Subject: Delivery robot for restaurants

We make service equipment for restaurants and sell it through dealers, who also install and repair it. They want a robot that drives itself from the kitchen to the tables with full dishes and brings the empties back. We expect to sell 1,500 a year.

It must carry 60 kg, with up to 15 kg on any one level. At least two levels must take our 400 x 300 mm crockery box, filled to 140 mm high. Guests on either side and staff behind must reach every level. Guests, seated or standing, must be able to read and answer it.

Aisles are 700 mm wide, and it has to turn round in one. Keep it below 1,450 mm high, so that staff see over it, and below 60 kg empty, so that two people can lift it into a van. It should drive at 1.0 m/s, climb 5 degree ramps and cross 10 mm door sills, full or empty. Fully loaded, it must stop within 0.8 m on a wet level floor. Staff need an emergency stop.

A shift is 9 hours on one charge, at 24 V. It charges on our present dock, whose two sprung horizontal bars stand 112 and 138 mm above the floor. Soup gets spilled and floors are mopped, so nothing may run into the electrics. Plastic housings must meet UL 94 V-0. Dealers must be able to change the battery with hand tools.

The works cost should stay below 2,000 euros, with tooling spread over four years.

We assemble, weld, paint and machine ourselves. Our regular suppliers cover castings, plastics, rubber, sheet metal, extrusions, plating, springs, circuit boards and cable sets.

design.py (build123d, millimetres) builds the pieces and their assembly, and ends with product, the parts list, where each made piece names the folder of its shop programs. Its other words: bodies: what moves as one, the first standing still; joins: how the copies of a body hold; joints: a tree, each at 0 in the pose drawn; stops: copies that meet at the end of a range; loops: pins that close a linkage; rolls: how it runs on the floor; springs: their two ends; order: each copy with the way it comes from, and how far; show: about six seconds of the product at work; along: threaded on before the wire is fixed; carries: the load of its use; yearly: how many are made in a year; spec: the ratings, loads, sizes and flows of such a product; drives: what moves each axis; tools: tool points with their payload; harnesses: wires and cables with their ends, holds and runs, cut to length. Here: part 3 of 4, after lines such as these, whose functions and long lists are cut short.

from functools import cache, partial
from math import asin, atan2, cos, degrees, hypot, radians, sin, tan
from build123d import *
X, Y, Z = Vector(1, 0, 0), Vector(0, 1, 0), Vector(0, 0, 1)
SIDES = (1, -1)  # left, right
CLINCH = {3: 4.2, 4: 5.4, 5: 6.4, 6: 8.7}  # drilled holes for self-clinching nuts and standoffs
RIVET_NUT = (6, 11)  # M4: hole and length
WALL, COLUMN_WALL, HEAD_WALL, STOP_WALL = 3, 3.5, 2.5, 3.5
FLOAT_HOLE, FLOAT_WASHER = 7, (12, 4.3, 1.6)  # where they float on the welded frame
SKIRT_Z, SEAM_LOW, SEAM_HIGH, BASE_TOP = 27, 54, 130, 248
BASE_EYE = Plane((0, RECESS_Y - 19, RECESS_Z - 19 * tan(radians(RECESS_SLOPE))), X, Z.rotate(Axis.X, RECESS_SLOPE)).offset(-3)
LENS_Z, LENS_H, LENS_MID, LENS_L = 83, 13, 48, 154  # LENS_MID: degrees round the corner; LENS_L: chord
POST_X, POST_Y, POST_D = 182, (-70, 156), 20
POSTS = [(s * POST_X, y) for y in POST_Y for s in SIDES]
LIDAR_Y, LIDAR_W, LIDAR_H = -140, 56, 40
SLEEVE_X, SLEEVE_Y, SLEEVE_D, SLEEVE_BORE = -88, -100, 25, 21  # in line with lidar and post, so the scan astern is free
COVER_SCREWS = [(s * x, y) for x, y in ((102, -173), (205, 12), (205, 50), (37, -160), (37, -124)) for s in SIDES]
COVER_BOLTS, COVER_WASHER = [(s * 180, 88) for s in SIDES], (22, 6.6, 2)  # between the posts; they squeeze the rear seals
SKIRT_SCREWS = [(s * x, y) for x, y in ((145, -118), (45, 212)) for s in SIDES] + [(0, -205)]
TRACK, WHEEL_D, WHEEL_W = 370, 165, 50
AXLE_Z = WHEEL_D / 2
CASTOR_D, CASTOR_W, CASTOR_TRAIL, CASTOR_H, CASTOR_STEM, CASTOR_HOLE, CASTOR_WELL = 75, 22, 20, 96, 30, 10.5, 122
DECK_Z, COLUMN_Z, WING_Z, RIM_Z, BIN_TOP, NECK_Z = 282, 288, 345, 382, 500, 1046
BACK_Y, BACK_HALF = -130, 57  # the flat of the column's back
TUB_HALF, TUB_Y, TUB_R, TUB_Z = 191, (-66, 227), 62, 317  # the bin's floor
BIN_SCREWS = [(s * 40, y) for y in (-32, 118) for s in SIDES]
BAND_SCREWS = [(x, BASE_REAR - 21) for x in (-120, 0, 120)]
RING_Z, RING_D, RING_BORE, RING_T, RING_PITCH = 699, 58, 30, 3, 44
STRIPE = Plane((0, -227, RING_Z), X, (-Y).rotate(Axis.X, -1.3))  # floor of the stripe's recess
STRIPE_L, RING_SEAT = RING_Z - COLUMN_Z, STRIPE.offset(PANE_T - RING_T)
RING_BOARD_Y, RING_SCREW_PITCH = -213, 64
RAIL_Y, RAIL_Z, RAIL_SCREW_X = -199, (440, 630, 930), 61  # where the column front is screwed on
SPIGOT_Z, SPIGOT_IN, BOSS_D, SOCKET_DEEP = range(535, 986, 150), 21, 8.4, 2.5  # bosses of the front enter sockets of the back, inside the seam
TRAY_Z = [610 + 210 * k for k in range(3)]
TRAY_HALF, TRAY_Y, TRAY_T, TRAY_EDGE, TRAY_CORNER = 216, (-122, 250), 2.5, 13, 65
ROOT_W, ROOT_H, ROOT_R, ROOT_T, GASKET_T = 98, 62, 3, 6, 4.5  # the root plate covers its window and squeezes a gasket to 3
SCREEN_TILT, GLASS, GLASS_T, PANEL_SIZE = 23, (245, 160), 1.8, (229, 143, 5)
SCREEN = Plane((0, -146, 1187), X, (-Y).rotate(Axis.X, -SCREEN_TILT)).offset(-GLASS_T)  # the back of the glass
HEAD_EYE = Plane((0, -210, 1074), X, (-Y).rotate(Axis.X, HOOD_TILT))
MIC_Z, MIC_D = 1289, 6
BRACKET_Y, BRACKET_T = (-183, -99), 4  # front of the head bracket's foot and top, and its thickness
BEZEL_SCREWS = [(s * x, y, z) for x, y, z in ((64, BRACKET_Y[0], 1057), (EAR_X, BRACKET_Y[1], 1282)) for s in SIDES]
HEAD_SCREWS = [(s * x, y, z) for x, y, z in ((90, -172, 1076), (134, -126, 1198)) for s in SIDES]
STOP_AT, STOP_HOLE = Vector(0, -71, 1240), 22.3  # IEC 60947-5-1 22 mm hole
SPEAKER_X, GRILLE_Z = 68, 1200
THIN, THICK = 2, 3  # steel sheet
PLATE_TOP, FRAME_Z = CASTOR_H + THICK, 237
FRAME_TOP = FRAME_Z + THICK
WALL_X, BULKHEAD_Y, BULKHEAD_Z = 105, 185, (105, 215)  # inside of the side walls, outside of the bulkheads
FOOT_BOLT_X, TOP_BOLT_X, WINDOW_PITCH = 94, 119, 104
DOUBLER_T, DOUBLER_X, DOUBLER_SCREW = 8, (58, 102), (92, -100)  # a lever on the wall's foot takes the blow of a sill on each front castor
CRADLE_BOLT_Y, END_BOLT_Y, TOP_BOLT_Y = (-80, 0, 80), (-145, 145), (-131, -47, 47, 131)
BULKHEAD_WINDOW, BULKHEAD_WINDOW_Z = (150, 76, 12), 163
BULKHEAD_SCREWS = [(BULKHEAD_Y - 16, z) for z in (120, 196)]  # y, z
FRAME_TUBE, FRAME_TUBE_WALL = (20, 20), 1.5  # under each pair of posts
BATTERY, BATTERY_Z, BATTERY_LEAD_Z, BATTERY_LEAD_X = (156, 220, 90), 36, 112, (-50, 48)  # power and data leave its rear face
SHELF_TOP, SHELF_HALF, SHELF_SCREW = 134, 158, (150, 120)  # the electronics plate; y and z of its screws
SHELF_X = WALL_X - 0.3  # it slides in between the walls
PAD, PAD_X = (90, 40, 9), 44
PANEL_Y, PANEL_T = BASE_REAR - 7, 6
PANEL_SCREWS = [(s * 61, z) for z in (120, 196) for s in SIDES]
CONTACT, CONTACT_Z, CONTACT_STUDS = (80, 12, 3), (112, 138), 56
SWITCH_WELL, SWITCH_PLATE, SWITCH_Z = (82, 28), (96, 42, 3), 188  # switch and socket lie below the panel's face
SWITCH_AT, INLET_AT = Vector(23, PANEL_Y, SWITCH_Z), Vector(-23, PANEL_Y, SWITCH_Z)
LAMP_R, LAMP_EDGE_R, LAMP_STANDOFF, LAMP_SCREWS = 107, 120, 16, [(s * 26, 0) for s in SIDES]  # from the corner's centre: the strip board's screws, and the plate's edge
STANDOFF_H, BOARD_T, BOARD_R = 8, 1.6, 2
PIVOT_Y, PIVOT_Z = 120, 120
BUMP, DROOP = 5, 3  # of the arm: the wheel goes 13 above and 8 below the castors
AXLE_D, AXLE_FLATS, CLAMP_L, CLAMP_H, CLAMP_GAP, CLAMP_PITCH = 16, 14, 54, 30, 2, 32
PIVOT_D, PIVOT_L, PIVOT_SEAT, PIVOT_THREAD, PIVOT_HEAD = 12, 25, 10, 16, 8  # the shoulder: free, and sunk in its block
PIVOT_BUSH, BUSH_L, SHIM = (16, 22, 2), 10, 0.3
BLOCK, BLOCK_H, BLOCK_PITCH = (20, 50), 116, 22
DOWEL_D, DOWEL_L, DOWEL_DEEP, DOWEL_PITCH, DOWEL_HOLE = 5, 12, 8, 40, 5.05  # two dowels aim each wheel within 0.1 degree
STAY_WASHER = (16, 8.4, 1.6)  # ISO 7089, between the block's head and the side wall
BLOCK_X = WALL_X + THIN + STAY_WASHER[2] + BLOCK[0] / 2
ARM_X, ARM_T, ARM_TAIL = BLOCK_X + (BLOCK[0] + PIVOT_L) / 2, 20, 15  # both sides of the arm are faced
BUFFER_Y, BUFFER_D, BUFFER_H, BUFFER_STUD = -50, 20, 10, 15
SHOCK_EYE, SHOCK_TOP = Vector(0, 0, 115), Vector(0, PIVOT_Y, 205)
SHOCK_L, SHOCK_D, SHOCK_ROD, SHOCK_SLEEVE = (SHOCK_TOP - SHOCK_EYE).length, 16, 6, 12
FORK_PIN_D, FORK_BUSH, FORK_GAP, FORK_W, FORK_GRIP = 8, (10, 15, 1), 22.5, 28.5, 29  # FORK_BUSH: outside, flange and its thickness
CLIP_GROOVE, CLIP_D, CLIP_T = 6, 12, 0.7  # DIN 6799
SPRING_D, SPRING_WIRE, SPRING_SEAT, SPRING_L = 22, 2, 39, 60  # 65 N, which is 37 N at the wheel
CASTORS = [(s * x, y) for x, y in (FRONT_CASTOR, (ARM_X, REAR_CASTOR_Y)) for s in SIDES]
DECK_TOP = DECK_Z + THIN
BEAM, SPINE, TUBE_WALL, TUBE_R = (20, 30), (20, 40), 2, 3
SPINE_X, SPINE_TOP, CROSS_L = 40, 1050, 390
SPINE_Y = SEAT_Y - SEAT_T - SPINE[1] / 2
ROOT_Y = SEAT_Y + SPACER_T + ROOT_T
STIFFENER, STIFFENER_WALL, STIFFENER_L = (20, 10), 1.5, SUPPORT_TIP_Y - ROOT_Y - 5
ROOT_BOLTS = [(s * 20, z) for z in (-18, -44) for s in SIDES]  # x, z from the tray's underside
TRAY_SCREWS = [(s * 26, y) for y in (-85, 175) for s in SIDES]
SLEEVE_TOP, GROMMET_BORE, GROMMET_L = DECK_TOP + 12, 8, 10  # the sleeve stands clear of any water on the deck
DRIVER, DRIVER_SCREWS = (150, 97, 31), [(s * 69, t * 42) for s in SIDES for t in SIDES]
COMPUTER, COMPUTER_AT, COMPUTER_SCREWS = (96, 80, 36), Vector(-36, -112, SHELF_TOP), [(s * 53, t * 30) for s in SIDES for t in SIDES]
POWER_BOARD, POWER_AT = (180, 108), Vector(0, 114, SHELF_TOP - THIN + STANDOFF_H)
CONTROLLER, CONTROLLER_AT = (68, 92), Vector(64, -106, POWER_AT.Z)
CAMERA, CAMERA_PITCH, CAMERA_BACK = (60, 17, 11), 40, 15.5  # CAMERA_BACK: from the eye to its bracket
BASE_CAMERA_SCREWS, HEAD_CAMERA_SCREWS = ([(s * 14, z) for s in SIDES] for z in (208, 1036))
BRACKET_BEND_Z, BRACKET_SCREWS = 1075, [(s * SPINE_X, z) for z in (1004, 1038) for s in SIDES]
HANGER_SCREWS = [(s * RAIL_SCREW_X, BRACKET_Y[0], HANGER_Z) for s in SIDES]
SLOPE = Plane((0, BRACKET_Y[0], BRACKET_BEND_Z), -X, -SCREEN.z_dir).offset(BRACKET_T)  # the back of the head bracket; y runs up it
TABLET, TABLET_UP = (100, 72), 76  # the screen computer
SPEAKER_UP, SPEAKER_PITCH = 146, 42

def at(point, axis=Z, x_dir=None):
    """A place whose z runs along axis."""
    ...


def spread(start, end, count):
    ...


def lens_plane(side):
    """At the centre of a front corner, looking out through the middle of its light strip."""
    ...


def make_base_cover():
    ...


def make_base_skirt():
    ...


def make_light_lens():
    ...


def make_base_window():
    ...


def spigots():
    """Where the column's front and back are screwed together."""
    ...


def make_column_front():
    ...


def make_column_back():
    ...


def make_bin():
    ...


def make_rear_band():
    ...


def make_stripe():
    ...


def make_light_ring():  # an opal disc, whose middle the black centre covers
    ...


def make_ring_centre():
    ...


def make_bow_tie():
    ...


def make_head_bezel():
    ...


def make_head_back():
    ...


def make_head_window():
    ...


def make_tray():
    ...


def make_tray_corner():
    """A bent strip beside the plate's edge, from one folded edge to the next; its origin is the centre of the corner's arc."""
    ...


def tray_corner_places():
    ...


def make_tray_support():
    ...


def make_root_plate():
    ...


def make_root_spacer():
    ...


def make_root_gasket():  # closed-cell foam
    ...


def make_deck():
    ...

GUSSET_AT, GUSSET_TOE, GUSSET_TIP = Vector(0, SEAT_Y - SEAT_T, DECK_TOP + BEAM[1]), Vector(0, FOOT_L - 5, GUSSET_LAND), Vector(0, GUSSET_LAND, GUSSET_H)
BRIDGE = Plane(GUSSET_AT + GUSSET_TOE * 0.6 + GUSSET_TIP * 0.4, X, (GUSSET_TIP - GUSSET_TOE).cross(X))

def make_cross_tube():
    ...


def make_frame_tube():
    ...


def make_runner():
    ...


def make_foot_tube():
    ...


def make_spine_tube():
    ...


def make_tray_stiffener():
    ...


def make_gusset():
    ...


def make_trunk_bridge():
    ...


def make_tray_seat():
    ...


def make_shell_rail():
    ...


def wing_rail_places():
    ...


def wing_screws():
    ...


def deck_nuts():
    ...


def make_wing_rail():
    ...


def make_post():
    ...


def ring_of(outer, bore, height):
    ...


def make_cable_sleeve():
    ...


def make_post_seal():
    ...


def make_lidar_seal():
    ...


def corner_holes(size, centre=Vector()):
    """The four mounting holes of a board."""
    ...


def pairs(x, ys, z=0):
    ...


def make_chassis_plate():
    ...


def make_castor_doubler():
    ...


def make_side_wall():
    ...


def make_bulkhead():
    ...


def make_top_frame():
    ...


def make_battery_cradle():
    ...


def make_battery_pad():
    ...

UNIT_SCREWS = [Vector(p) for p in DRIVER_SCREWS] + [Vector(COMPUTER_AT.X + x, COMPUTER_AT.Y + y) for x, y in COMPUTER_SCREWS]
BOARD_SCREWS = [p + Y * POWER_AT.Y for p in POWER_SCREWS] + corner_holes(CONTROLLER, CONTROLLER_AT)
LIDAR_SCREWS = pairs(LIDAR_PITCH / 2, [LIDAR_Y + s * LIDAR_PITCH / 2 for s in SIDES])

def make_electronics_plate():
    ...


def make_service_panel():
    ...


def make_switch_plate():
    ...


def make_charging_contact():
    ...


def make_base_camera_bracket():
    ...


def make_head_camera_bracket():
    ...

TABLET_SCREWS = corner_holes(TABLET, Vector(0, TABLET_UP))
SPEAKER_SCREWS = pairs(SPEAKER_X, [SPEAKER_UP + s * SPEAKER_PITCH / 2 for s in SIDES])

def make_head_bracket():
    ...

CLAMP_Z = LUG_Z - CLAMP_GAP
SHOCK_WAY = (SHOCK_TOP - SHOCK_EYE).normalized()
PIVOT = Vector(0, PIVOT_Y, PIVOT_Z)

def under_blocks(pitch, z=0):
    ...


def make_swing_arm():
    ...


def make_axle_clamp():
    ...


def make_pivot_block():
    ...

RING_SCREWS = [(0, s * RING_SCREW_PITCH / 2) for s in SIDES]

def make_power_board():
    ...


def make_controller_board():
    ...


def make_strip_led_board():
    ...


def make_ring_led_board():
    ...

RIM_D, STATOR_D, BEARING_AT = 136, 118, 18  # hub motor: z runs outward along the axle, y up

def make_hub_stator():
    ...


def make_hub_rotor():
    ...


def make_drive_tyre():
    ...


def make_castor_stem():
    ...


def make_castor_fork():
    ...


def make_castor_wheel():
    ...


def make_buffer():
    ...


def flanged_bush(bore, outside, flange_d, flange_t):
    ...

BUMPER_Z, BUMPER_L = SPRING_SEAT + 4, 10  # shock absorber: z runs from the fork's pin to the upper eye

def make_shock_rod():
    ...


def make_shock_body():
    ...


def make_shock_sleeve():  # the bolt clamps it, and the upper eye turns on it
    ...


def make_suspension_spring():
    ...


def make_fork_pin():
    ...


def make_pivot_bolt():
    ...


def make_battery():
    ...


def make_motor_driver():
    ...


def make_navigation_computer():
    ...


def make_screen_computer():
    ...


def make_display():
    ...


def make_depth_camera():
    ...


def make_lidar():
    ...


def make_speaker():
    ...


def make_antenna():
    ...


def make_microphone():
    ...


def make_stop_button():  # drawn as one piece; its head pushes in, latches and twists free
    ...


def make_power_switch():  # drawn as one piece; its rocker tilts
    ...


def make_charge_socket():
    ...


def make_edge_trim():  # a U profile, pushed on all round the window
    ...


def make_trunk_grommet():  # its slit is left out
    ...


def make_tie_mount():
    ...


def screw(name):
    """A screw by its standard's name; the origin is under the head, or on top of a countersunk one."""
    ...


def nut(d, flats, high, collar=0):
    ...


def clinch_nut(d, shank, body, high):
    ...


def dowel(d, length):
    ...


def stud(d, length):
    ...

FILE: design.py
# ---------------------------------------------------------------- places

# Machine screws have a thread-locking patch, and those in the trays and the bin are stainless; the list names only their standard and size
SCREWS = {f"{name} screw": size for size, names in {
    "ISO4762 M8x60": ["Stay"], "ISO4762 M8x45": ["Clamp"], "ISO4762 M8x16": ["Lower post", "Upper post"], "ISO4762 M6x20": ["Root", "Rear cover"], "ISO4762 M6x12": ["Block", "Doubler"],
    "ISO7380 M5x10": ["Cradle", "Wall", "Top frame"], "ISO7380 M4x16": ["Bin", "Head bracket"], "ISO7380 M4x12": ["Panel"], "ISO7380 M4x10": ["Skirt", "Wing", "Band"],
    "ISO7380 M4x8": ["Bulkhead", "Shelf", "Unit", "Tray"], "ISO7380 M3x8": ["Lidar"],
    "ISO7380 M3x6": ["Board", "Strip board", "Screen computer", "Speaker", "Camera", "Camera bracket"], "ISO10642 M3x12": ["Cover"],
    "TAPPING 4.2x16": ["Hanger", "Back"], "TAPPING 4.2x13": ["Column"], "TAPPING 2.9x13": ["Bezel"], "TAPPING 2.9x9.5": ["Ring board", "Head"]}.items() for name in names}

SIDE_NAMES = ("left", "right")
TWICE = [Rot(0, 0, 0), Rot(0, 0, 180)]
WHEELS = [at((s * TRACK / 2, 0, AXLE_Z), X * s, Y * s) for s in SIDES]
SHOCKS = [at(SHOCK_EYE + X * s * ARM_X, SHOCK_WAY, X) for s in SIDES]
BEAM_Z = DECK_TOP + BEAM[1] / 2
CAMERAS = [eye.offset(-CAMERA_BACK) for eye in (BASE_EYE, HEAD_EYE)]
STRIP_BOARDS = [Plane(p.from_local_coords((0, PLATE_TOP - LAMP_STANDOFF - BOARD_T - LENS_Z, LAMP_R)), -p.x_dir, Z) for p in map(lens_plane, SIDES)]
TABLET_AT = Plane(SLOPE.location * Pos(0, TABLET_UP, STANDOFF_H - BRACKET_T))
SPEAKERS = [Plane(SLOPE.location * Pos(-s * SPEAKER_X, SPEAKER_UP)) for s in SIDES]
ANTENNAS = [Plane(SCREEN.location * Pos(s * (PANEL_SIZE[0] / 2 + 5.5), -25, -HEAD_WALL - 1)) for s in SIDES]
MIC_AT = Vector(0, -110, MIC_Z)
STUDS = [(x, z) for z in CONTACT_Z for x in (CONTACT_STUDS / 2, -CONTACT_STUDS / 2)]
SIDE_SCREWS = {name: [(s, t * y, z) for t in SIDES[::-1] for y, z in rows for s in SIDES] for name, rows in (("Bulkhead", BULKHEAD_SCREWS), ("Shelf", [SHELF_SCREW]))}
FLOATING = {"Column": ([p for z in RAIL_Z for p in pairs(RAIL_SCREW_X, [RAIL_Y + THIN], z)], Y), "Head bracket": ([(x, BRACKET_Y[0], z) for x, z in BRACKET_SCREWS], -Y),
            "Wing": (wing_screws(), Z), "Band": ([(x, y, DECK_TOP + WALL + 0.33) for x, y in BAND_SCREWS], Z)}
SEAL_WASHER = 1.5  # as squeezed
TERMINAL_Y = PANEL_Y - 3.2  # the ring terminals lie between two nuts


def mount(host, point, normal, along):
    return host, Plane(point, along.cross(normal), normal)


SPINE_TIES = 7
MOTOR_TIES = {f"{side} {lead}": mount(f"Side wall-{k}", (s * (WALL_X + THIN), t * WINDOW_PITCH / 2, 170), X * s, Y * t) for k, (s, side) in enumerate(zip(SIDES, SIDE_NAMES), 1)
              for lead, t in (("phases", -1), ("encoder", 1))}
TIE_MOUNTS = {
    **{f"spine {k}": mount("Spine tube-1", (SPINE_X - SPINE[0] / 2, SPINE_Y, z), -X, Z) for k, z in enumerate(spread(398, 1010, SPINE_TIES))},
    "drip": mount("Deck-1", (72, -195, DECK_TOP), Z, -X),
    "battery": mount("Electronics plate-1", (BATTERY_LEAD_X[0], SHELF_HALF - 12, SHELF_TOP - THIN), -Z, Y),
    **MOTOR_TIES,
    "trunk": mount("Side wall-2", (-WALL_X, SLEEVE_Y, 212), X, Z),
    "computer": mount("Navigation computer-1", COMPUTER_AT + (14, 30, COMPUTER[2]), Z, -Y),
    "left strip": mount("Side wall-1", (WALL_X + THIN, -155, 152), X, -Z),
    **{f"right strip {k}": mount("Bulkhead-1", (x, -BULKHEAD_Y, BULKHEAD_Z[0] + 10), -Y, -X) for k, x in ((1, 30), (2, -70))},
    "base camera": mount("Navigation computer-1", COMPUTER_AT + (14, -COMPUTER[1] / 2, 22), -Y, -Z),
    "dock": mount("Service panel-1", (14, PANEL_Y, CONTACT_Z[1] + 16), -Y, -Z),
    "link": mount("Electronics plate-1", (88, 8, SHELF_TOP), Z, -Y),
    **{f"driver {k}": mount("Motor driver-1", (5, s * 36, SHELF_TOP + DRIVER[2]), Z, -Y) for k, s in enumerate(SIDES, 1)},
}


def tie_mount_copy(name):
    return f"Tie mount-{list(TIE_MOUNTS).index(name) + 1}"


def screws(name, points, axis=Z):
    return [at(p, axis) * screw(SCREWS[name]) for p in points]


def floating_screws(name):
    points, axis = FLOATING[name]
    return screws(f"{name} screw", [Vector(p) + axis * FLOAT_WASHER[2] for p in points], axis)


def screws_on(name, plane, points, z, way=1):
    return screws(name, [plane.from_local_coords(Vector(p) + Z * z) for p in points], plane.z_dir * way)


if __name__ == "__main__":
    clinch_3, clinch_4, clinch_5, clinch_6 = (clinch_nut(d, CLINCH[d], body, high) for d, body, high in ((3, 6.3, 1.5), (4, 7.9, 2), (5, 8.7, 2), (6, 11, 4)))
    standoff, rivet_nut, seal_washer = ring_of(CLINCH[3], 3, STANDOFF_H), ring_of(RIVET_NUT[0], 4, RIVET_NUT[1]), ring_of(16, 4.2, SEAL_WASHER)
    shim, stay_nut, stiffener = ring_of(18, PIVOT_D + 0.1, SHIM), nut(8, 13, 6.8, 2.4), make_tray_stiffener()
    stay_washer, float_washer, buffer_nut, block_dowel, lamp_standoff = ring_of(*STAY_WASHER), ring_of(*FLOAT_WASHER), nut(6, 10, 5.2, 1.8), dowel(DOWEL_D, DOWEL_L), ring_of(CLINCH[3], 3, LAMP_STANDOFF)
    side_wall, bulkhead, pad, post, buffer, bush = make_side_wall(), make_bulkhead(), make_battery_pad(), make_post(), make_buffer(), flanged_bush(PIVOT_D, *PIVOT_BUSH)
    fork_bush, fork_pin, clip = flanged_bush(FORK_PIN_D, *FORK_BUSH), make_fork_pin(), ring_of(CLIP_D, CLIP_GROOVE, CLIP_T)
    shock_rod, shock_body, shock_sleeve, bumper, spring = make_shock_rod(), make_shock_body(), make_shock_sleeve(), ring_of(SHOCK_D - 1, SHOCK_ROD, BUMPER_L), make_suspension_spring()
    arm, clamp, block, bolt, doubler = make_swing_arm(), make_axle_clamp(), make_pivot_block(), make_pivot_bolt(), make_castor_doubler()
    frame_tube, post_seal, spacer, gasket, cover_washer = make_frame_tube(), make_post_seal(), make_root_spacer(), make_root_gasket(), ring_of(*COVER_WASHER)
    stator, rotor, tyre, bearing, encoder = make_hub_stator(), make_hub_rotor(), make_drive_tyre(), ring_of(35, 17.06, 10), ring_of(56, 22, 8)
    stem, fork, castor_wheel, castor_nut = make_castor_stem(), make_castor_fork(), make_castor_wheel(), nut(10, 16, 8.4, 3)
    contact, contact_stud, contact_nut = make_charging_contact(), stud(4, 20), nut(4, 7, 3.2)
    cross_tube, runner, foot_tube, spine_tube, gusset = make_cross_tube(), make_runner(), make_foot_tube(), make_spine_tube(), make_gusset()
    seat, shell_rail, wing_rail, root_plate, support, tray = make_tray_seat(), make_shell_rail(), make_wing_rail(), make_root_plate(), make_tray_support(), make_tray()
    tray_corner = make_tray_corner()
    lens, strip_board, camera, speaker, antenna, tie_mount = make_light_lens(), make_strip_led_board(), make_depth_camera(), make_speaker(), make_antenna(), make_tie_mount()
    assembly = Compound(children=[
        Pos(0, 0, CASTOR_H) * make_chassis_plate(),  # Chassis plate-1
        *[Pos(x, y, PLATE_TOP) * clinch_4 for x, y in SKIRT_SCREWS],  # Skirt nut
        *[at((x, PANEL_Y - THICK, z), -Y) * clinch_4 for x, z in PANEL_SCREWS],  # Panel nut
        *[turn * side_wall for turn in TWICE],  # Side wall
        *[turn * Pos(FOOT_BOLT_X, y, PLATE_TOP + THIN) * clinch_5 for turn in TWICE for y in CRADLE_BOLT_Y + END_BOLT_Y],  # Foot nut
        *[turn * at((TOP_BOLT_X, y, FRAME_Z - THIN), -Z) * clinch_5 for turn in TWICE for y in TOP_BOLT_Y],  # Top nut
        *screws("Wall screw", pairs(FOOT_BOLT_X, END_BOLT_Y, CASTOR_H), -Z),  # Wall screw
        *[turn * bulkhead for turn in TWICE],  # Bulkhead
        *[at((s * (WALL_X - THIN), y, z), -X * s) * clinch_4 for s, y, z in SIDE_SCREWS["Bulkhead"]],  # Bulkhead nut
        *[at((x, THIN - BULKHEAD_Y, z), Y) * clinch_3 for x, z in BASE_CAMERA_SCREWS],  # Camera bracket nut
        *[at((s * (WALL_X + THIN), y, z), X * s) * screw(SCREWS["Bulkhead screw"]) for s, y, z in SIDE_SCREWS["Bulkhead"]],  # Bulkhead screw
        at((0, BULKHEAD_Y - THIN / 2, BULKHEAD_WINDOW_Z), Y, X) * make_edge_trim(),  # Edge trim-1

        Pos() * make_battery_cradle(),  # Battery cradle-1
        *screws("Cradle screw", pairs(FOOT_BOLT_X, CRADLE_BOLT_Y, CASTOR_H - THIN), -Z),  # Cradle screw
        Pos(0, 0, BATTERY_Z) * make_battery(),  # Battery-1
        *[at(p, -Z, Y) * pad for p in pairs(PAD_X, [0], SHELF_TOP - THIN)],  # Battery pad
        *[Pos(p) * stem for p in CASTORS],  # Castor stem
        *[Pos(p) * fork for p in CASTORS],  # Castor fork
        *[at((x, y + CASTOR_TRAIL, CASTOR_D / 2), X) * castor_wheel for x, y in CASTORS],  # Castor wheel
        *[at((0, 0, PLATE_TOP + THIN + DOUBLER_T / 2), Z * s, X * s) * doubler for s in SIDES],  # Castor doubler
        *screws("Doubler screw", pairs(DOUBLER_SCREW[0], DOUBLER_SCREW[1:], CASTOR_H), -Z),  # Doubler screw
        *[Pos(x, y, PLATE_TOP + THIN + DOUBLER_T) * castor_nut for x, y in CASTORS[:2]],  # Castor nut
        *[Pos(x, y, CASTOR_H + ARM_TAIL) * castor_nut for x, y in CASTORS[2:]],  # Castor nut
        *[at((s * BLOCK_X, PIVOT_Y, PLATE_TOP), Z, X * s) * block for s in SIDES],  # Pivot block
        *[Pos(p) * block_dowel for p in under_blocks(DOWEL_PITCH, PLATE_TOP + DOWEL_DEEP - DOWEL_L)],  # Block dowel
        *screws("Block screw", under_blocks(BLOCK_PITCH, CASTOR_H), -Z),  # Block screw
        *[at(SHOCK_TOP + X * s * WALL_X, -X * s) * stay_nut for s in SIDES],  # Stay nut
        *[at(SHOCK_TOP + X * s * (WALL_X + THIN), X * s) * stay_washer for s in SIDES],  # Stay washer
        *[at(SHOCK_TOP + X * s * (ARM_X + PIVOT_L / 2), X * s) * screw(SCREWS["Stay screw"]) for s in SIDES],  # Stay screw
        *[at((s * ARM_X - ARM_T / 2, 0, 0), X, Y) * arm for s in SIDES],  # Swing arm
        *[at((s * ARM_X + t * ARM_T / 2, PIVOT_Y, PIVOT_Z), X * t) * bush for s in SIDES for t in SIDES],  # Pivot bush
        *[at((s * (ARM_X + PIVOT_L / 2), PIVOT_Y, PIVOT_Z), X * s) * bolt for s in SIDES],  # Pivot bolt
        *[at((s * (ARM_X + PIVOT_L / 2), PIVOT_Y, PIVOT_Z), -X * s) * shim for s in SIDES],  # Pivot shim
        *[at(SHOCK_EYE + X * (s * ARM_X + t * ARM_T / 2), X * t) * fork_bush for s in SIDES for t in SIDES],  # Fork bush
        *[at(SHOCK_EYE + X * s * (ARM_X - FORK_W / 2), -X * s) * fork_pin for s in SIDES],  # Fork pin
        *[at(SHOCK_EYE + X * s * (ARM_X - FORK_W / 2 + FORK_GRIP), X * s) * clip for s in SIDES],  # Fork clip
        *[place * shock_rod for place in SHOCKS],  # Shock rod
        *[place * shock_body for place in SHOCKS],  # Shock body
        *[at(SHOCK_TOP + X * s * ARM_X, X) * shock_sleeve for s in SIDES],  # Shock sleeve
        *[place * Pos(0, 0, BUMPER_Z) * bumper for place in SHOCKS],  # Shock bumper
        *[place * Pos(0, 0, SPRING_SEAT) * spring for place in SHOCKS],  # Suspension spring
        *[at(p, Z, Y) * clamp for p in pairs(ARM_X, [0], CLAMP_Z)],  # Axle clamp
        *screws("Clamp screw", pairs(ARM_X, [s * CLAMP_PITCH / 2 for s in SIDES], CLAMP_Z - CLAMP_H), -Z),  # Clamp screw
        *[Pos(p) * buffer for p in pairs(ARM_X, [BUFFER_Y], PLATE_TOP)],  # Buffer
        *[at(p, -Z) * buffer_nut for p in pairs(ARM_X, [BUFFER_Y], CASTOR_H)],  # Buffer nut
        *[place * stator for place in WHEELS],  # Hub motor stator
        *[place * rotor for place in WHEELS],  # Hub motor rotor
        *[place * Pos(0, 0, s * BEARING_AT - 5) * bearing for place in WHEELS for s in SIDES],  # Hub motor bearing
        *[place * Pos(0, 0, 2) * encoder for place in WHEELS],  # Hub motor encoder
        *[place * tyre for place in WHEELS],  # Drive tyre
        Pos(0, 0, SHELF_TOP) * make_electronics_plate(),  # Electronics plate-1
        *[at((s * (SHELF_X - THIN), y, z), -X * s) * clinch_4 for s, y, z in SIDE_SCREWS["Shelf"]],  # Shelf nut
        *[at((s * (WALL_X + THIN), y, z), X * s) * screw(SCREWS["Shelf screw"]) for s, y, z in SIDE_SCREWS["Shelf"]],  # Shelf screw
        *[at(p + Z * (SHELF_TOP - THIN), -Z) * clinch_4 for p in UNIT_SCREWS],  # Unit nut
        *screws("Unit screw", [p + Z * (SHELF_TOP + 3) for p in UNIT_SCREWS]),  # Unit screw
        Pos(0, 0, SHELF_TOP) * make_motor_driver(),  # Motor driver-1
        Pos(COMPUTER_AT) * make_navigation_computer(),  # Navigation computer-1
        *[Pos(p + Z * (SHELF_TOP - THIN)) * standoff for p in BOARD_SCREWS],  # Board standoff
        Pos(POWER_AT) * make_power_board(),  # Power board-1
        Pos(CONTROLLER_AT) * make_controller_board(),  # Controller board-1
        *screws("Board screw", [p + Z * (POWER_AT.Z + BOARD_T) for p in BOARD_SCREWS]),  # Board screw
        *[plane.location * at((*p, BOARD_T + LAMP_STANDOFF), -Z) * lamp_standoff for plane in STRIP_BOARDS for p in LAMP_SCREWS],  # Strip board standoff
        *[plane.location * strip_board for plane in STRIP_BOARDS],  # Strip LED board
        *[one for plane in STRIP_BOARDS for one in screws_on("Strip board screw", plane, LAMP_SCREWS, 0, -1)],  # Strip board screw
        Pos() * make_service_panel(),  # Service panel-1
        *screws("Panel screw", [(x, PANEL_Y + PANEL_T, z) for x, z in PANEL_SCREWS], Y),  # Panel screw
        *[at((0, PANEL_Y + PANEL_T, z), Y, X) * contact for z in CONTACT_Z],  # Charging contact
        *[at((x, PANEL_Y + PANEL_T + CONTACT[2], z), -Y) * contact_stud for x, z in STUDS],  # Contact stud
        *[at((x, PANEL_Y, z), -Y) * contact_nut for x, z in STUDS],  # Contact nut
        *[at((x, TERMINAL_Y - 0.8, z), -Y) * contact_nut for x, z in STUDS[1::2]],  # Contact nut
        at((0, PANEL_Y - SWITCH_PLATE[2], SWITCH_Z), Y, X) * make_switch_plate(),  # Switch plate-1
        at(SWITCH_AT, Y, X) * make_power_switch(),  # Power switch-1
        at(INLET_AT, Y, X) * make_charge_socket(),  # Charge socket-1
        at(INLET_AT - Y * SWITCH_PLATE[2], -Y) * nut(16, 19, 3),  # Socket nut-1
        Pos() * make_base_camera_bracket(),  # Base camera bracket-1
        Pos() * make_head_camera_bracket(),  # Head camera bracket-1
        *[plane.location * camera for plane in CAMERAS],  # Depth camera
        *[one for plane in CAMERAS for one in screws_on("Camera screw", plane, pairs(CAMERA_PITCH / 2, [0]), -THIN, -1)],  # Camera screw
        *screws("Camera bracket screw", [(x, -BULKHEAD_Y - THIN, z) for x, z in BASE_CAMERA_SCREWS], -Y),  # Camera bracket screw
        *screws("Camera bracket screw", [(x, BRACKET_Y[0] - THIN, z) for x, z in HEAD_CAMERA_SCREWS], -Y),  # Camera bracket screw
        Pos(0, 0, FRAME_Z) * make_top_frame(),  # Top frame-1
        *[at((-CROSS_L / 2, y, FRAME_Z - FRAME_TUBE[1] / 2), X, -Y) * frame_tube for y in POST_Y],  # Frame tube
        *[at((x, y, FRAME_Z), -Z) * clinch_6 for x, y in COVER_BOLTS],  # Cover nut
        *screws("Top frame screw", pairs(TOP_BOLT_X, TOP_BOLT_Y, FRAME_TOP)),  # Top frame screw
        Pos(0, LIDAR_Y, FRAME_TOP) * make_lidar(),  # Lidar-1
        *screws("Lidar screw", [Vector(p) + Z * FRAME_Z for p in LIDAR_SCREWS], -Z),  # Lidar screw
        *[Pos(x, y, FRAME_TOP) * post for x, y in POSTS],  # Post
        *screws("Lower post screw", [(x, y, FRAME_Z - FRAME_TUBE_WALL) for x, y in POSTS], -Z),  # Lower post screw
        *screws("Upper post screw", [(x, y, DECK_TOP + TUBE_WALL) for x, y in POSTS]),  # Upper post screw
        Pos(SLEEVE_X, SLEEVE_Y, FRAME_TOP) * make_cable_sleeve(),  # Cable sleeve-1
        Pos(SLEEVE_X, SLEEVE_Y, SLEEVE_TOP) * make_trunk_grommet(),  # Trunk grommet-1
        *[Pos(x, y, FRAME_TOP) * post_seal for x, y in POSTS],  # Post seal
        Pos(0, LIDAR_Y, FRAME_TOP) * make_lidar_seal(),  # Lidar seal-1
        Pos() * make_base_cover(),  # Base cover-1
        *screws("Cover screw", [(x, y, BASE_TOP) for x, y in COVER_SCREWS]),  # Cover screw
        *[Pos(x, y, BASE_TOP) * cover_washer for x, y in COVER_BOLTS],  # Cover washer
        *screws("Rear cover screw", [(x, y, BASE_TOP + COVER_WASHER[2]) for x, y in COVER_BOLTS]),  # Rear cover screw
        *[lens_plane(s).location * lens for s in SIDES],  # Light lens
        BASE_EYE.location * make_base_window(),  # Base window-1
        Pos() * make_base_skirt(),  # Base skirt-1
        *screws("Skirt screw", [(x, y, CASTOR_H - WALL) for x, y in SKIRT_SCREWS], -Z),  # Skirt screw
        Pos(0, 0, DECK_Z) * make_deck(),  # Deck-1
        *[at((-CROSS_L / 2, y, BEAM_Z), X, Y) * cross_tube for y in POST_Y],  # Cross tube
        *[at(p, -Y, X) * runner for p in pairs(SPINE_X, [POST_Y[1] - BEAM[0] / 2], BEAM_Z)],  # Runner
        *[at(p, -Y, X) * foot_tube for p in pairs(SPINE_X, [POST_Y[0] - BEAM[0] / 2], BEAM_Z)],  # Foot tube
        *[Pos(p) * spine_tube for p in pairs(SPINE_X, [SPINE_Y], DECK_TOP)],  # Spine tube
        *[at((x, y, DECK_Z), -Z) * clinch_4 for x, y in deck_nuts()],  # Deck nut
        *[at((x, y, DECK_TOP + BEAM[1]), -Z) * rivet_nut for x, y in BIN_SCREWS],  # Rivet nut
        *[at((x, BRACKET_Y[0] + BRACKET_T, z), Y) * rivet_nut for x, z in BRACKET_SCREWS],  # Rivet nut
        *[at(GUSSET_AT + X * (s * SPINE_X - THICK / 2), X, Y) * gusset for s in SIDES],  # Gusset
        BRIDGE.location * make_trunk_bridge(),  # Trunk bridge-1
        *[Pos(0, 0, z) * seat for z in TRAY_Z],  # Tray seat
        *[Pos(0, 0, z) * shell_rail for z in RAIL_Z],  # Shell rail
        Pos() * make_column_front(),  # Column front-1
        *screws("Hanger screw", [Vector(p) + Y * BRACKET_T for p in HANGER_SCREWS], Y),  # Hanger screw
        *[at(p, axis) * float_washer for points, axis in FLOATING.values() for p in points],  # Wide washer
        *floating_screws("Column"),  # Column screw
        STRIPE.location * make_stripe(),  # Stripe-1
        RING_SEAT.location * make_light_ring(),  # Light ring-1
        RING_SEAT.offset(RING_T).location * make_ring_centre(),  # Ring centre-1
        Pos() * make_bow_tie(),  # Bow tie-1
        at((0, RING_BOARD_Y + BOARD_T, RING_Z), -Y, X) * make_ring_led_board(),  # Ring LED board-1
        *screws("Ring board screw", [(x, RING_BOARD_Y + BOARD_T, RING_Z + z) for x, z in RING_SCREWS], Y),  # Ring board screw
        *[place * wing_rail for place in wing_rail_places()],  # Wing rail
        *floating_screws("Wing"),  # Wing screw
        Pos() * make_rear_band(),  # Rear band-1
        *floating_screws("Band"),  # Band screw
        Pos() * make_bin(),  # Bin-1
        *[Pos(x, y, TUB_Z) * seal_washer for x, y in BIN_SCREWS],  # Bin washer
        *screws("Bin screw", [(x, y, TUB_Z + SEAL_WASHER) for x, y in BIN_SCREWS]),  # Bin screw
        Pos() * make_column_back(),  # Column back-1
        *screws("Back screw", [p + Y * SOCKET_DEEP for p in spigots()], Y),  # Back screw
        *[Pos(0, 0, z) * spacer for z in TRAY_Z],  # Root spacer
        *[at((0, ROOT_Y - ROOT_T, z - ROOT_H / 2), -Y, X) * gasket for z in TRAY_Z],  # Root gasket
        *[Pos(0, 0, z) * root_plate for z in TRAY_Z],  # Root plate
        *screws("Root screw", [(x, ROOT_Y, level + z) for level in TRAY_Z for x, z in ROOT_BOLTS], Y),  # Root screw
        *[Pos(0, 0, z) * support for z in TRAY_Z],  # Tray support
        *[at((0, ROOT_Y, z - THIN - STIFFENER[1] / 2), Y, X) * stiffener for z in TRAY_Z],  # Tray stiffener
        *[at((x, y, z - THIN), -Z) * clinch_4 for z in TRAY_Z for x, y in TRAY_SCREWS],  # Tray nut
        *[Pos(0, 0, z) * place * tray_corner for z in TRAY_Z for place in tray_corner_places()],  # Tray corner
        *[Pos(0, 0, z) * tray for z in TRAY_Z],  # Tray
        *screws("Tray screw", [(x, y, z + TRAY_T) for z in TRAY_Z for x, y in TRAY_SCREWS]),  # Tray screw
        Pos() * make_head_bracket(),  # Head bracket-1
        *floating_screws("Head bracket"),  # Head bracket screw
        *[SLOPE.location * Pos(p - Z * BRACKET_T) * standoff for p in TABLET_SCREWS],  # Screen computer standoff
        TABLET_AT.location * make_screen_computer(),  # Screen computer-1
        *screws_on("Screen computer screw", TABLET_AT, corner_holes(TABLET), BOARD_T),  # Screen computer screw
        *[plane.location * speaker for plane in SPEAKERS],  # Speaker
        *screws_on("Speaker screw", SLOPE, SPEAKER_SCREWS, 2),  # Speaker screw
        Pos() * make_head_bezel(),  # Head bezel-1
        *screws("Bezel screw", [Vector(p) + Y * BRACKET_T for p in BEZEL_SCREWS], Y),  # Bezel screw
        SCREEN.location * make_display(),  # Display-1
        HEAD_EYE.offset(-1).location * make_head_window(),  # Head window-1
        *[plane.location * antenna for plane in ANTENNAS],  # Antenna
        at(MIC_AT, Y) * make_microphone(),  # Microphone-1
        Pos() * make_head_back(),  # Head back-1
        *screws("Head screw", [Vector(p) + Y * 2 for p in HEAD_SCREWS], Y),  # Head screw
        at(STOP_AT, Y) * make_stop_button(),  # Emergency stop button-1
        at(STOP_AT - Y * STOP_WALL, -Y) * ring_of(28, 22, 5),  # Stop button nut-1
        *[plane.location * tie_mount for _, plane in TIE_MOUNTS.values()],  # Tie mount
    ])


# ---------------------------------------------------------------- product

def copies(name, *numbers):
    """copies("Post", 4) gives Post-1 to Post-4, copies("Post", 3, 4) the last two, and a third number is a step."""
    first, last, *step = numbers if len(numbers) > 1 else (1, *numbers)
    return [f"{name}-{k}" for k in range(first, last + 1, *step)]


def made(material, finish, *names, **more):
    return {name: {"folder": name.lower().replace(" ", "_"), "material": material, "finish": finish, **more} for name in names}


def bought(name, finish, material, grams, **more):
    return {"bought": name, "finish": finish, "material": material, "grams": grams, **more}


def thread(male, d, pitch, start, end, x=0, y=0):
    return {"male": male, "d": d, "pitch": pitch, "from": [x, y, start], "to": [x, y, end]}


def put(names, way=None, travel=40):
    step = {"put": [names] if isinstance(names, str) else names}
    return step if way is None else {**step, "from": list(way), "travel": travel}


def group(name, first, *steps):
    return {"group": name, "steps": [put(first), *steps]}


HUB_MOTOR = "6.5 inch direct-drive hub servo motor 24 V 250 W 6.5 N m with tyre, two 6003-2RS bearings, Hall sensors and 1024-line encoder"
CASTOR = "swivel castor 75 mm, polyurethane wheel, ball races, M10 stem, 50 kg"
SHOCK = "hydraulic shock absorber, 150 from eye to fork, 4 N s/mm, with bump rubber and coil spring 22 x 2, 86 free, 2.5 N/mm"
CASTOR_NAMES = [f"{row} {side} castor" for row in ("front", "rear") for side in SIDE_NAMES]

PIECES = {
    **made("galvanised steel DX51D", "zinc steel", "Bulkhead", "Battery cradle", "Base camera bracket", "Head camera bracket"),
    **made("structural steel S355", "zinc steel", "Chassis plate", "Side wall", "Head bracket", "Swing arm", "Castor doubler"),
    **made("mild steel S235", "zinc steel", "Axle clamp", "Pivot block"),
    **made("mild steel S235", "black paint", "Deck", "Cross tube", "Frame tube", "Runner", "Foot tube", "Spine tube", "Gusset", "Trunk bridge", "Tray seat", "Shell rail", "Root plate", "Tray stiffener"),
    **made("structural steel S355", "black paint", "Tray support", "Top frame"),
    **made("free-cutting steel 11SMnPb30", "blackened steel", "Post"),
    **made("aluminium 5052-H32", "aluminium", "Electronics plate", "Root spacer"),
    **made("aluminium 5052-H32", "black paint", "Tray", "Tray corner"),
    **made("brass C260", "nickel", "Charging contact"),
    **made("ABS V0", "#f6f6f8 plastic", "Base cover", "Base skirt", "Column front", "Rear band", "Wing rail"),
    **made("ABS V0", "#101012 plastic", "Column back", "Bin", "Head bezel", "Head back", "Bow tie", "Service panel", "Switch plate", "Cable sleeve"),
    **made("PC", "#08080a plastic", "Stripe", "Ring centre", "Base window", "Head window"),  # V-0 grades; the windows' one is infrared-clear
    **made("PC", "#7ffff0 plastic", "Light ring"),
    **made("PC", "#0a50ff plastic", "Light lens"),
    **made("foam", "dark grey foam", "Battery pad", "Post seal", "Lidar seal", "Root gasket"),
    **made("FR4", "green plastic", "Power board", "Controller board", "Strip LED board", "Ring LED board"),
    "Hub motor stator": bought(HUB_MOTOR, "steel", "steel", 1650),
    "Hub motor rotor": bought(HUB_MOTOR, "aluminium", "aluminium", 1320),
    "Hub motor bearing": bought(HUB_MOTOR, "steel", "steel", 40),
    "Hub motor encoder": bought(HUB_MOTOR, "black plastic", "plastic", 30),
    "Drive tyre": bought(HUB_MOTOR, "black rubber", "rubber", 400),
    "Castor stem": bought(CASTOR, "zinc steel", "steel", 85, threads=[thread(True, 10, 1.5, CASTOR_H, CASTOR_H + CASTOR_STEM)]),
    "Castor fork": bought(CASTOR, "zinc steel", "steel", 135),
    "Castor wheel": bought(CASTOR, "grey plastic", "polyurethane", 95),
    "Pivot bush": bought("flanged polymer plain bush 12 x 16 x 10, flange 22 x 2", "dark grey plastic", "PA6-GF30", 2),
    "Pivot bolt": bought("shoulder screw 12 x 35, M10, thread lock", "blackened steel", "steel", 55,
                         threads=[thread(True, 10, 1.5, -PIVOT_L - PIVOT_SEAT, -PIVOT_L - PIVOT_SEAT - PIVOT_THREAD)]),
    "Fork bush": bought("flanged polymer plain bush 8 x 10 x 10, flange 15 x 1", "dark grey plastic", "PA6-GF30", 0.5),
    "Fork pin": bought("clevis pin 8 h11 with groove for an E-clip, grip 29", "zinc steel", "steel", 14),
    "Shock rod": bought(SHOCK, "steel", "steel", 80),
    "Shock body": bought(SHOCK, "aluminium", "aluminium", 50),
    "Shock sleeve": bought(SHOCK, "steel", "steel", 18),
    "Shock bumper": bought(SHOCK, "black rubber", "rubber", 2),
    "Suspension spring": bought(SHOCK, "blackened steel", "spring steel", 16),
    "Wide washer": bought("heavy washer DIN 7349 4.3 x 12 x 1.6", "zinc steel", "steel", 1.2),
    "Cover washer": bought("washer ISO 7094 6.6 x 22 x 2", "zinc steel", "steel", 5.4),
    "Edge trim": bought("edge trim for 2 mm sheet, EPDM U profile, 430 long", "black rubber", "rubber EPDM", 9),
    "Trunk grommet": bought("split cable grommet for a 21 mm bore and an 8 mm cable", "black rubber", "rubber EPDM", 4),
    "Pivot shim": bought("shim washer DIN 988 12 x 18, chosen for the end float", "steel", "steel", 0.3),
    "Rivet nut": bought("knurled rivet nut M4 with flush head, 6 x 11", "zinc steel", "steel", 1.3, threads=[thread(False, 4, 0.7, 0, RIVET_NUT[1])]),
    "Bin washer": bought("washer 4.2 x 16 with bonded EPDM face", "steel", "stainless steel 304", 1.5),
    "Buffer": bought("rubber buffer 20 x 10 with steel stud M6", "black rubber", "rubber", 9, threads=[thread(True, 6, 1, 0, -BUFFER_STUD)]),
    "Battery": bought("LiFePO4 battery pack 25.6 V 25 Ah with 30 A protection board, 30 A main fuse, thermistor, charge gauge on CAN and XT60 lead", "blue plastic", "plastic", 5000),
    "Motor driver": bought("dual hub servo driver 24 V, 2 x 15 A, 30 A peak, CANopen, with logic supply and quick-stop input", "dark grey paint", "aluminium", 430),
    "Navigation computer": bought("fanless navigation computer 12 V 10 W", "aluminium", "aluminium", 380),
    "Screen computer": bought("Android screen computer board 12 V 7 W with Wi-Fi, 4G and audio amplifier", "green plastic", "FR4", 80),
    "Display": bought("10.1 inch touch display 1280 x 800 with cover glass, 3 W", "#16181c plastic", "glass", 390),
    "Lidar": bought("360 degree time-of-flight lidar, 25 m, 5 V 2 W", "black plastic", "plastic", 110,
                    threads=[thread(False, 3, 0.5, 0, 7, x, y - LIDAR_Y) for x, y, _ in LIDAR_SCREWS]),
    "Depth camera": bought("infrared depth camera module, USB, 5 V 2 W", "black plastic", "aluminium", 25,
                           threads=[thread(False, 3, 0.5, 0, 6, s * CAMERA_PITCH / 2) for s in SIDES]),
    "Speaker": bought("box speaker 32 mm, 4 ohm 3 W, with leads", "black plastic", "plastic", 22),
    "Antenna": bought("adhesive antenna 40 x 8 with U.FL lead", "black plastic", "FR4", 1),
    "Microphone": bought("electret microphone 6 mm with leads", "black plastic", "aluminium", 0.4),
    "Emergency stop button": bought("emergency stop button 22 mm, latching, twist release, 2 NC contacts 24 V 3 A", "red plastic", "plastic", 32, threads=[thread(True, 22, 1, 0, -11)]),
    "Stop button nut": bought("panel nut M22 x 1", "black plastic", "PA6", 2, threads=[thread(False, 22, 1, 0, 5)]),
    "Power switch": bought("snap-in rocker switch 19 x 13, 30 V DC 10 A", "black plastic", "PA6", 5),
    "Charge socket": bought("GX16 charging socket, 3 pins, 7 A", "nickel", "zinc", 12, threads=[thread(True, 16, 1, 0, -10)]),
    "Socket nut": bought("panel nut M16 x 1", "nickel", "brass", 3, threads=[thread(False, 16, 1, 0, 3)]),
    "Tie mount": bought("adhesive cable tie mount 19 x 19", "white plastic", "PA6", 1),
    **{name: {"bought": size} for name, size in SCREWS.items()},
    **{name: {"bought": SCREWS[name], "finish": "blackened steel"} for name in ("Tray screw", "Root screw", "Back screw", "Bin screw", "Head screw", "Panel screw")},
    **{name: {"bought": "CLINCH M5"} for name in ("Foot nut", "Top nut")},
    **{name: {"bought": "CLINCH M4"} for name in ("Bulkhead nut", "Shelf nut", "Unit nut", "Tray nut", "Skirt nut", "Panel nut", "Deck nut")},
    "Camera bracket nut": {"bought": "CLINCH M3"}, "Cover nut": {"bought": "CLINCH M6"}, "Fork clip": {"bought": "DIN6799 6"}, "Stay nut": {"bought": "ISO7040 M8"}, "Stay washer": {"bought": "ISO7089 M8"},
    "Buffer nut": {"bought": "ISO7040 M6"}, "Block dowel": {"bought": "ISO2338 5x12"}, "Strip board standoff": {"bought": "STANDOFF M3x16"},
    **{name: {"bought": "STANDOFF M3x8"} for name in ("Board standoff", "Screen computer standoff")},
    "Castor nut": {"bought": "ISO7040 M10"}, "Contact stud": {"bought": "STUD M4x20"}, "Contact nut": {"bought": "ISO4032 M4"},
}

BODIES, JOINTS, STOPS, SPRINGS, LOOPS, DRIVES = {"frame": []}, [], [], [], [], []
for k, (s, side) in enumerate(zip(SIDES, SIDE_NAMES), 1):
    two = (2 * k - 1, 2 * k)
    BODIES[f"{side} arm"] = [*(f"{name}-{k}" for name in ("Swing arm", "Axle clamp", "Hub motor stator", "Hub motor encoder")), f"Castor stem-{k + 2}", f"Castor nut-{k + 2}",
                             *copies("Pivot bush", *two), *copies("Fork bush", *two), *copies("Clamp screw", *two)]
    BODIES[f"{side} wheel"] = [f"Hub motor rotor-{k}", f"Drive tyre-{k}", *copies("Hub motor bearing", *two)]  # the inner rings stay on the axle
    BODIES[f"{side} shock"] = [f"Shock body-{k}"]
    BODIES[f"{side} shock rod"] = [f"{name}-{k}" for name in ("Shock rod", "Shock bumper", "Suspension spring", "Fork pin", "Fork clip")]
    eye, top = (p + X * s * ARM_X for p in (SHOCK_EYE, SHOCK_TOP))
    # On a flat floor the arm stands at 0; its wheel rises over a threshold and droops into a dip, and its castor goes the other way.
    JOINTS += [{"name": f"{side} suspension", "type": "hinge", "on": "frame", "moves": f"{side} arm", "at": PIVOT + X * s * ARM_X, "axis": -X, "range": [-DROOP, BUMP]},
               {"name": f"{side} wheel", "type": "hinge", "on": f"{side} arm", "moves": f"{side} wheel", "at": [s * TRACK / 2, 0, AXLE_Z], "axis": X},
               {"name": f"{side} shock eye", "type": "hinge", "on": "frame", "moves": f"{side} shock", "at": top, "axis": X},
               {"name": f"{side} shock stroke", "type": "slide", "on": f"{side} shock", "moves": f"{side} shock rod", "at": (eye + top) / 2, "axis": SHOCK_WAY}]
    LOOPS.append({"between": [f"{side} shock rod", f"{side} arm"], "at": eye, "axis": X})
    STOPS += [{"joint": f"{side} suspension", "at": BUMP, "between": [f"Shock bumper-{k}", f"Shock body-{k}"]},
              {"joint": f"{side} suspension", "at": -DROOP, "between": [f"Swing arm-{k}", f"Buffer-{k}"]}]
    SPRINGS.append({"copy": f"Suspension spring-{k}", "from": [f"{side} shock rod", eye + SHOCK_WAY * SPRING_SEAT], "to": [f"{side} shock", eye + SHOCK_WAY * (SPRING_SEAT + SPRING_L)]})
    DRIVES.append({"joint": f"{side} wheel", "by": [f"Hub motor stator-{k}", f"Hub motor rotor-{k}"], "rated": 6.5, "peak": 16, "speed": 833, "brake": False})
for k, ((x, y), name, host) in enumerate(zip(CASTORS, CASTOR_NAMES, ("frame", "frame", "left arm", "right arm")), 1):
    BODIES[f"{name} fork"], BODIES[f"{name} wheel"] = [f"Castor fork-{k}"], [f"Castor wheel-{k}"]
    JOINTS += [{"name": f"{name} swivel", "type": "hinge", "on": host, "moves": f"{name} fork", "at": [x, y, CASTOR_H - 11], "axis": Z},
               {"name": f"{name} wheel", "type": "hinge", "on": f"{name} fork", "moves": f"{name} wheel", "at": [x, y + CASTOR_TRAIL, CASTOR_D / 2], "axis": X}]


def shared(parts, hosts, how):
    """The parts dealt out in equal runs to the hosts, the first run to the first host."""
    return [[part, hosts[k * len(hosts) // len(parts)], how] for k, part in enumerate(parts)]


def each(parts, hosts, how):
    return [[part, host, how] for part in parts for host in hosts]


JOINS = [
    # bushes and self-clinching fasteners, drawn as fitted, without their oversize, knurls and flush heads
    *shared(copies("Foot nut", 10), copies("Side wall", 2), "press"), *shared(copies("Top nut", 8), copies("Side wall", 2), "press"),
    *shared(copies("Bulkhead nut", 8), copies("Bulkhead", 2), "press"), *shared(copies("Tray nut", 12), copies("Tray support", 3), "press"),
    *shared(copies("Shelf nut", 4) + copies("Unit nut", 8) + copies("Board standoff", len(BOARD_SCREWS)), ["Electronics plate-1"], "press"),
    *shared(copies("Strip board standoff", 4), ["Chassis plate-1"], "press"), *shared(copies("Screen computer standoff", 4), ["Head bracket-1"], "press"),
    *shared(copies("Contact stud", 4), copies("Charging contact", 2), "press"), *shared(copies("Block dowel", 4), copies("Pivot block", 2), "press"),
    *shared(copies("Pivot bush", 4), copies("Swing arm", 2), "press"), *shared(copies("Fork bush", 4), copies("Swing arm", 2), "press"),
    ["Trunk grommet-1", "Cable sleeve-1", "press"],
    *each(copies("Skirt nut", len(SKIRT_SCREWS)) + copies("Panel nut", 4), ["Chassis plate-1"], "press"), *each(copies("Deck nut", 7), ["Deck-1"], "press"),
    *each(copies("Camera bracket nut", 2), ["Bulkhead-1"], "press"), *each(copies("Cover nut", 2), ["Top frame-1"], "press"),
    # a rivet nut is pulled until it bulges behind the tube's wall; it is drawn as a plain sleeve
    *([name, f"{'Runner' if k < 4 else 'Spine tube'}-{k % 2 + 1}", "crimp"] for k, name in enumerate(copies("Rivet nut", 8))),
    # MIG welds
    *each(copies("Cross tube", 2) + copies("Runner", 2) + copies("Foot tube", 2) + copies("Spine tube", 2), ["Deck-1"], "weld"),
    *each(copies("Runner", 2), copies("Cross tube", 2), "weld"), *each(copies("Foot tube", 2), ["Cross tube-1"], "weld"),
    *shared(copies("Foot tube", 2), copies("Spine tube", 2), "weld"), *shared(copies("Gusset", 2), copies("Spine tube", 2), "weld"),
    *shared(copies("Gusset", 2), copies("Foot tube", 2), "weld"), *each(copies("Tray seat", 3) + copies("Shell rail", 3), copies("Spine tube", 2), "weld"),
    *shared(copies("Root plate", 3), copies("Tray support", 3), "weld"), *each(copies("Frame tube", 2), ["Top frame-1"], "weld"), *each(["Trunk bridge-1"], copies("Gusset", 2), "weld"),
    *(join for host in ("Tray support", "Root plate") for join in shared(copies("Tray stiffener", 3), copies(host, 3), "weld")),
    *shared(copies("Tray corner", 12), copies("Tray", 3), "weld"),
    # wing rails, sleeve and switch plate are solvent bonded, the microphone is set in silicone; the rest sits on elastic acrylic tape, whose thickness is left out
    *each([*copies("Light lens", 2), "Base window-1", "Cable sleeve-1"], ["Base cover-1"], "glue"), *each(copies("Battery pad", 2), ["Electronics plate-1"], "glue"),
    *each(["Stripe-1", "Light ring-1", "Bow tie-1", *copies("Wing rail", 2)], ["Column front-1"], "glue"),
    ["Ring centre-1", "Light ring-1", "glue"], *shared(copies("Root gasket", 3), copies("Root plate", 3), "glue"),
    *each(["Display-1", "Head window-1", "Microphone-1", *copies("Antenna", 2)], ["Head bezel-1"], "glue"),

    *([tie_mount_copy(name), host, "glue"] for name, (host, _) in TIE_MOUNTS.items()),
    ["Switch plate-1", "Service panel-1", "glue"], ["Power switch-1", "Switch plate-1", "snap"],
]


def castor(k):
    return put([f"Castor {part}-{k}" for part in ("stem", "fork", "wheel")], -Z)


def running_gear(k):
    """The arm is built on the bench with castor, motor and shock absorber, and goes on from the side."""
    out, two = X * SIDES[k - 1], (2 * k - 1, 2 * k)
    motor = [f"{name}-{k}" for name in ("Hub motor stator", "Hub motor rotor", "Hub motor encoder", "Drive tyre")] + copies("Hub motor bearing", *two)
    shock = [f"{name}-{k}" for name in ("Shock rod", "Shock body", "Shock sleeve", "Shock bumper", "Suspension spring")]
    return [group(f"drive {k}", f"Swing arm-{k}", *(put([f"Pivot bush-{n}", f"Fork bush-{n}"], X * s) for n, s in zip(two, SIDES)), castor(k + 2), put(f"Castor nut-{k + 2}", Z),
                  put(shock, Z), put(f"Fork pin-{k}", -out), put(f"Fork clip-{k}", Z),
                  put(motor, -Z, 170), put(f"Axle clamp-{k}", -Z, 110), put(copies("Clamp screw", *two), -Z, 110)),
            put(f"@drive {k}", out, 130), put(f"Pivot shim-{k}", out, 100), put(f"Pivot bolt-{k}", out, 120),
            put(f"Stay washer-{k}", -Y), put(f"Stay screw-{k}", out, 120), put(f"Stay nut-{k}", -out)]


def washers(name):
    """The wide washers under one kind of screw."""
    kinds = [kind for kind, (points, _) in FLOATING.items() for _ in points]
    return [f"Wide washer-{k}" for k, kind in enumerate(kinds, 1) if kind == name]


def stick_on(name):
    """A tie mount in the base comes from the side, or down from above and then onto its face."""
    normal = TIE_MOUNTS[name][1].z_dir
    return put(tie_mount_copy(name), normal, 110) if abs(normal.X) > 0.5 else {"put": [tie_mount_copy(name)], "path": [list(normal * 22), [0, 0, 150]]}


def tray_level(k):
    four = (4 * k - 3, 4 * k)
    return [group(f"support {k}", f"Tray support-{k}", put(f"Root plate-{k}", -Y), put(f"Tray stiffener-{k}", -Z, 60), put(copies("Tray nut", *four), -Z),
                  put(f"Root gasket-{k}", -Y), put(f"Root spacer-{k}", -Y)),
            put(f"@support {k}", Y, 400), put(copies("Root screw", *four), Y, 400)]


ORDER = [
    put("Chassis plate-1"), put(copies("Skirt nut", len(SKIRT_SCREWS)) + copies("Strip board standoff", 4), Z), put(copies("Panel nut", 4), -Y),
    *(step for k in (1, 2) for step in (group(f"block {k}", f"Pivot block-{k}", put(copies("Block dowel", 2 * k - 1, 2 * k), -Z)), put(f"@block {k}", Z))),
    put(copies("Block screw", 4), -Z), put(copies("Buffer", 2), Z), put(copies("Buffer nut", 2), -Z),
    # The walls are laid against the bulkheads, which space them.
    *(group(f"wall {k}", f"Side wall-{k}", put(copies("Foot nut", 5 * k - 4, 5 * k), Z, 150), put(copies("Top nut", 4 * k - 3, 4 * k), -Z, 150)) for k in (1, 2)),
    *(group(f"bulkhead {k}", f"Bulkhead-{k}", put(copies("Bulkhead nut", 4 * k - 3, 4 * k, 2), -X), put(copies("Bulkhead nut", 4 * k - 2, 4 * k, 2), X),
            put(copies("Camera bracket nut", 2) if k == 1 else "Edge trim-1", Y)) for k in (1, 2)),
    group("box", "@wall 1", put("@bulkhead 1", -X), put("@bulkhead 2", -X), put(copies("Bulkhead screw", 1, 8, 2), X), put("@wall 2", -X), put(copies("Bulkhead screw", 2, 8, 2), -X)),
    put("@box", Z, 120), put(copies("Wall screw", 4), -Z, 110), *({"put": [f"Castor doubler-{k}"], "path": [[-s * 20, 0, 0], [0, 0, 140]]} for k, s in enumerate(SIDES, 1)),
    castor(1), castor(2), put(copies("Doubler screw", 2), -Z, 110), put(copies("Castor nut", 2), Z),
    group("electronics", "Electronics plate-1", put(copies("Unit nut", 8) + copies("Board standoff", len(BOARD_SCREWS)), -Z), put(copies("Shelf nut", 1, 4, 2), -X), put(copies("Shelf nut", 2, 4, 2), X),
          put(["Motor driver-1", "Navigation computer-1"], Z), put(copies("Unit screw", 8), Z, 50), put(["Power board-1", "Controller board-1"], Z), put(copies("Board screw", len(BOARD_SCREWS)), Z),
          put([*copies("Battery pad", 2), tie_mount_copy("battery")], -Z)),
    put("@electronics", Z, 130), put(copies("Shelf screw", 1, 4, 2), X, 100), put(copies("Shelf screw", 2, 4, 2), -X, 100),
    *map(stick_on, MOTOR_TIES), *running_gear(1), *running_gear(2),
    group("battery", "Battery cradle-1", put("Battery-1", Z, 70)), put("@battery", -Z, 140), put(copies("Cradle screw", 6), -Z, 100),
    put(copies("Strip LED board", 2), -Z, 100), put(copies("Strip board screw", 4), -Z, 100),
    *(group(f"contact {k}", f"Charging contact-{k}", put(copies("Contact stud", 2 * k - 1, 2 * k), Y)) for k in (1, 2)),
    group("panel", "Service panel-1", put("Switch plate-1", -Y), put("@contact 1", Y), put("@contact 2", Y), put(copies("Contact nut", 4), -Y),
          put(["Power switch-1", "Charge socket-1"], Y), put("Socket nut-1", -Y)),
    put("@panel", Y), put(copies("Panel screw", 4), Y),
    group("base camera", "Base camera bracket-1", put("Depth camera-1", BASE_EYE.z_dir), put(copies("Camera screw", 2), -BASE_EYE.z_dir)),
    *(stick_on(name) for name in list(TIE_MOUNTS)[SPINE_TIES + 2:] if name not in MOTOR_TIES),
    put("@base camera", -Y), put(copies("Camera bracket screw", 2), -Y, 60),
    {"put": copies("Contact nut", 5, 6), "path": [[0, -14, 0], [-14, 0, 0], [0, 0, 150]]},  # over the ring terminals
    group("top frame", "Top frame-1", put(copies("Frame tube", 2) + copies("Cover nut", 2), -Z), put([*copies("Post", 4), "Lidar-1"], Z),
          put(copies("Lower post screw", 4) + copies("Lidar screw", 4), -Z)),
    put("@top frame", Z, 100), put(copies("Top frame screw", 8), Z, 60), put([*copies("Post seal", 4), "Lidar seal-1"], Z, 60),
    group("cover", "Base cover-1", *(put(f"Light lens-{k}", -lens_plane(s).z_dir) for k, s in enumerate(SIDES, 1)), put("Base window-1", BASE_EYE.z_dir, 30)),
    put("@cover", Z, 240), put(copies("Cover screw", 10) + copies("Cover washer", 2), Z, 50), put(copies("Rear cover screw", 2), Z, 50), put("Cable sleeve-1", Z, 50),
    put("Base skirt-1", -Z, 140), put(copies("Skirt screw", len(SKIRT_SCREWS)), -Z, 100),
    group("spine", "Deck-1", put(copies("Deck nut", 7), -Z), put(copies("Cross tube", 2), Z), put(copies("Runner", 2) + copies("Foot tube", 2), Z), put(copies("Spine tube", 2), -Y, 100), put(copies("Gusset", 2), Y + Z),
          put("Trunk bridge-1", BRIDGE.z_dir), put(copies("Tray seat", 3), Y), put(copies("Shell rail", 3), -Y), put(copies("Rivet nut", 4), Z), put(copies("Rivet nut", 5, 8), -Y)),
    put("@spine", Z), put(copies("Upper post screw", 4), Z, 60), {"put": copies("Tie mount", SPINE_TIES), "path": [[-10, 0, 0], [0, 0, 700]]},
    put(["Trunk grommet-1", tie_mount_copy("drip")], Z),
    group("head camera", "Head camera bracket-1", put("Depth camera-2", HEAD_EYE.z_dir), put(copies("Camera screw", 3, 4), -HEAD_EYE.z_dir)),
    group("head frame", "Head bracket-1", put(copies("Screen computer standoff", 4), -SLOPE.z_dir), put(["Screen computer-1", *copies("Speaker", 2)], SLOPE.z_dir),
          put(copies("Screen computer screw", 4) + copies("Speaker screw", 4), SLOPE.z_dir), put("@head camera", -Y), put(copies("Camera bracket screw", 3, 4), -Y)),
    # The head bracket is set in its slots on a gauge that stands on the runners. Head and column front hang from it, and the other shells follow the column front.
    put("@head frame", -Y, 120), put(washers("Head bracket"), -Y, 80), put(copies("Head bracket screw", 4), -Y, 80),
    group("column", "Column front-1", put(["Stripe-1", "Bow tie-1"], -Y), put("Light ring-1", -Y), put("Ring centre-1", -Y), put("Ring LED board-1", Y), put(copies("Ring board screw", 2), Y)),
    put("@column", -Y, 430), put(copies("Hanger screw", 2) + washers("Column"), Y, 100), put(copies("Column screw", 6), Y, 100),
    put("Wing rail-1", -X), put("Wing rail-2", X), put("Rear band-1", Y, 100), put(washers("Wing") + washers("Band"), Z, 80), put(copies("Wing screw", 4) + copies("Band screw", 3), Z, 80),
    group("face", "Head bezel-1", put(["Display-1", "Head window-1"], -Y), put(["Microphone-1", *copies("Antenna", 2)], Y, 60)),
    put("@face", -Y, 150), put(copies("Bezel screw", 4), Y, 100),
    put("Column back-1", Y, 460), put(copies("Back screw", 2 * len(SPIGOT_Z)), Y, 90),
    group("head back", "Head back-1", put("Emergency stop button-1", Y), put("Stop button nut-1", -Y, 60)), put("@head back", Y, 130), put(copies("Head screw", 4), Y, 80),
    *(step for k in (1, 2, 3) for step in (*tray_level(k), group(f"tray {k}", f"Tray-{k}", put(copies("Tray corner", 4 * k - 3, 4 * k), Z)), put(f"@tray {k}", Y, 380), put(copies("Tray screw", 4 * k - 3, 4 * k), Z))),
    # The bin comes out with all else in place; under it lie the trunk's plugs and the four screws that hold the whole body on the base.
    {"put": ["Bin-1"], "turn": {"at": [0, BACK_Y + 60, BIN_TOP + 35], "axis": X, "angle": 8}, "path": [[0, 60, 0], [0, 80, 30], [0, 340, 0]]},
    *({"put": copies(name, 4), "path": [[0, 0, 90], [0, 320, 0]]} for name in ("Bin washer", "Bin screw")),
]
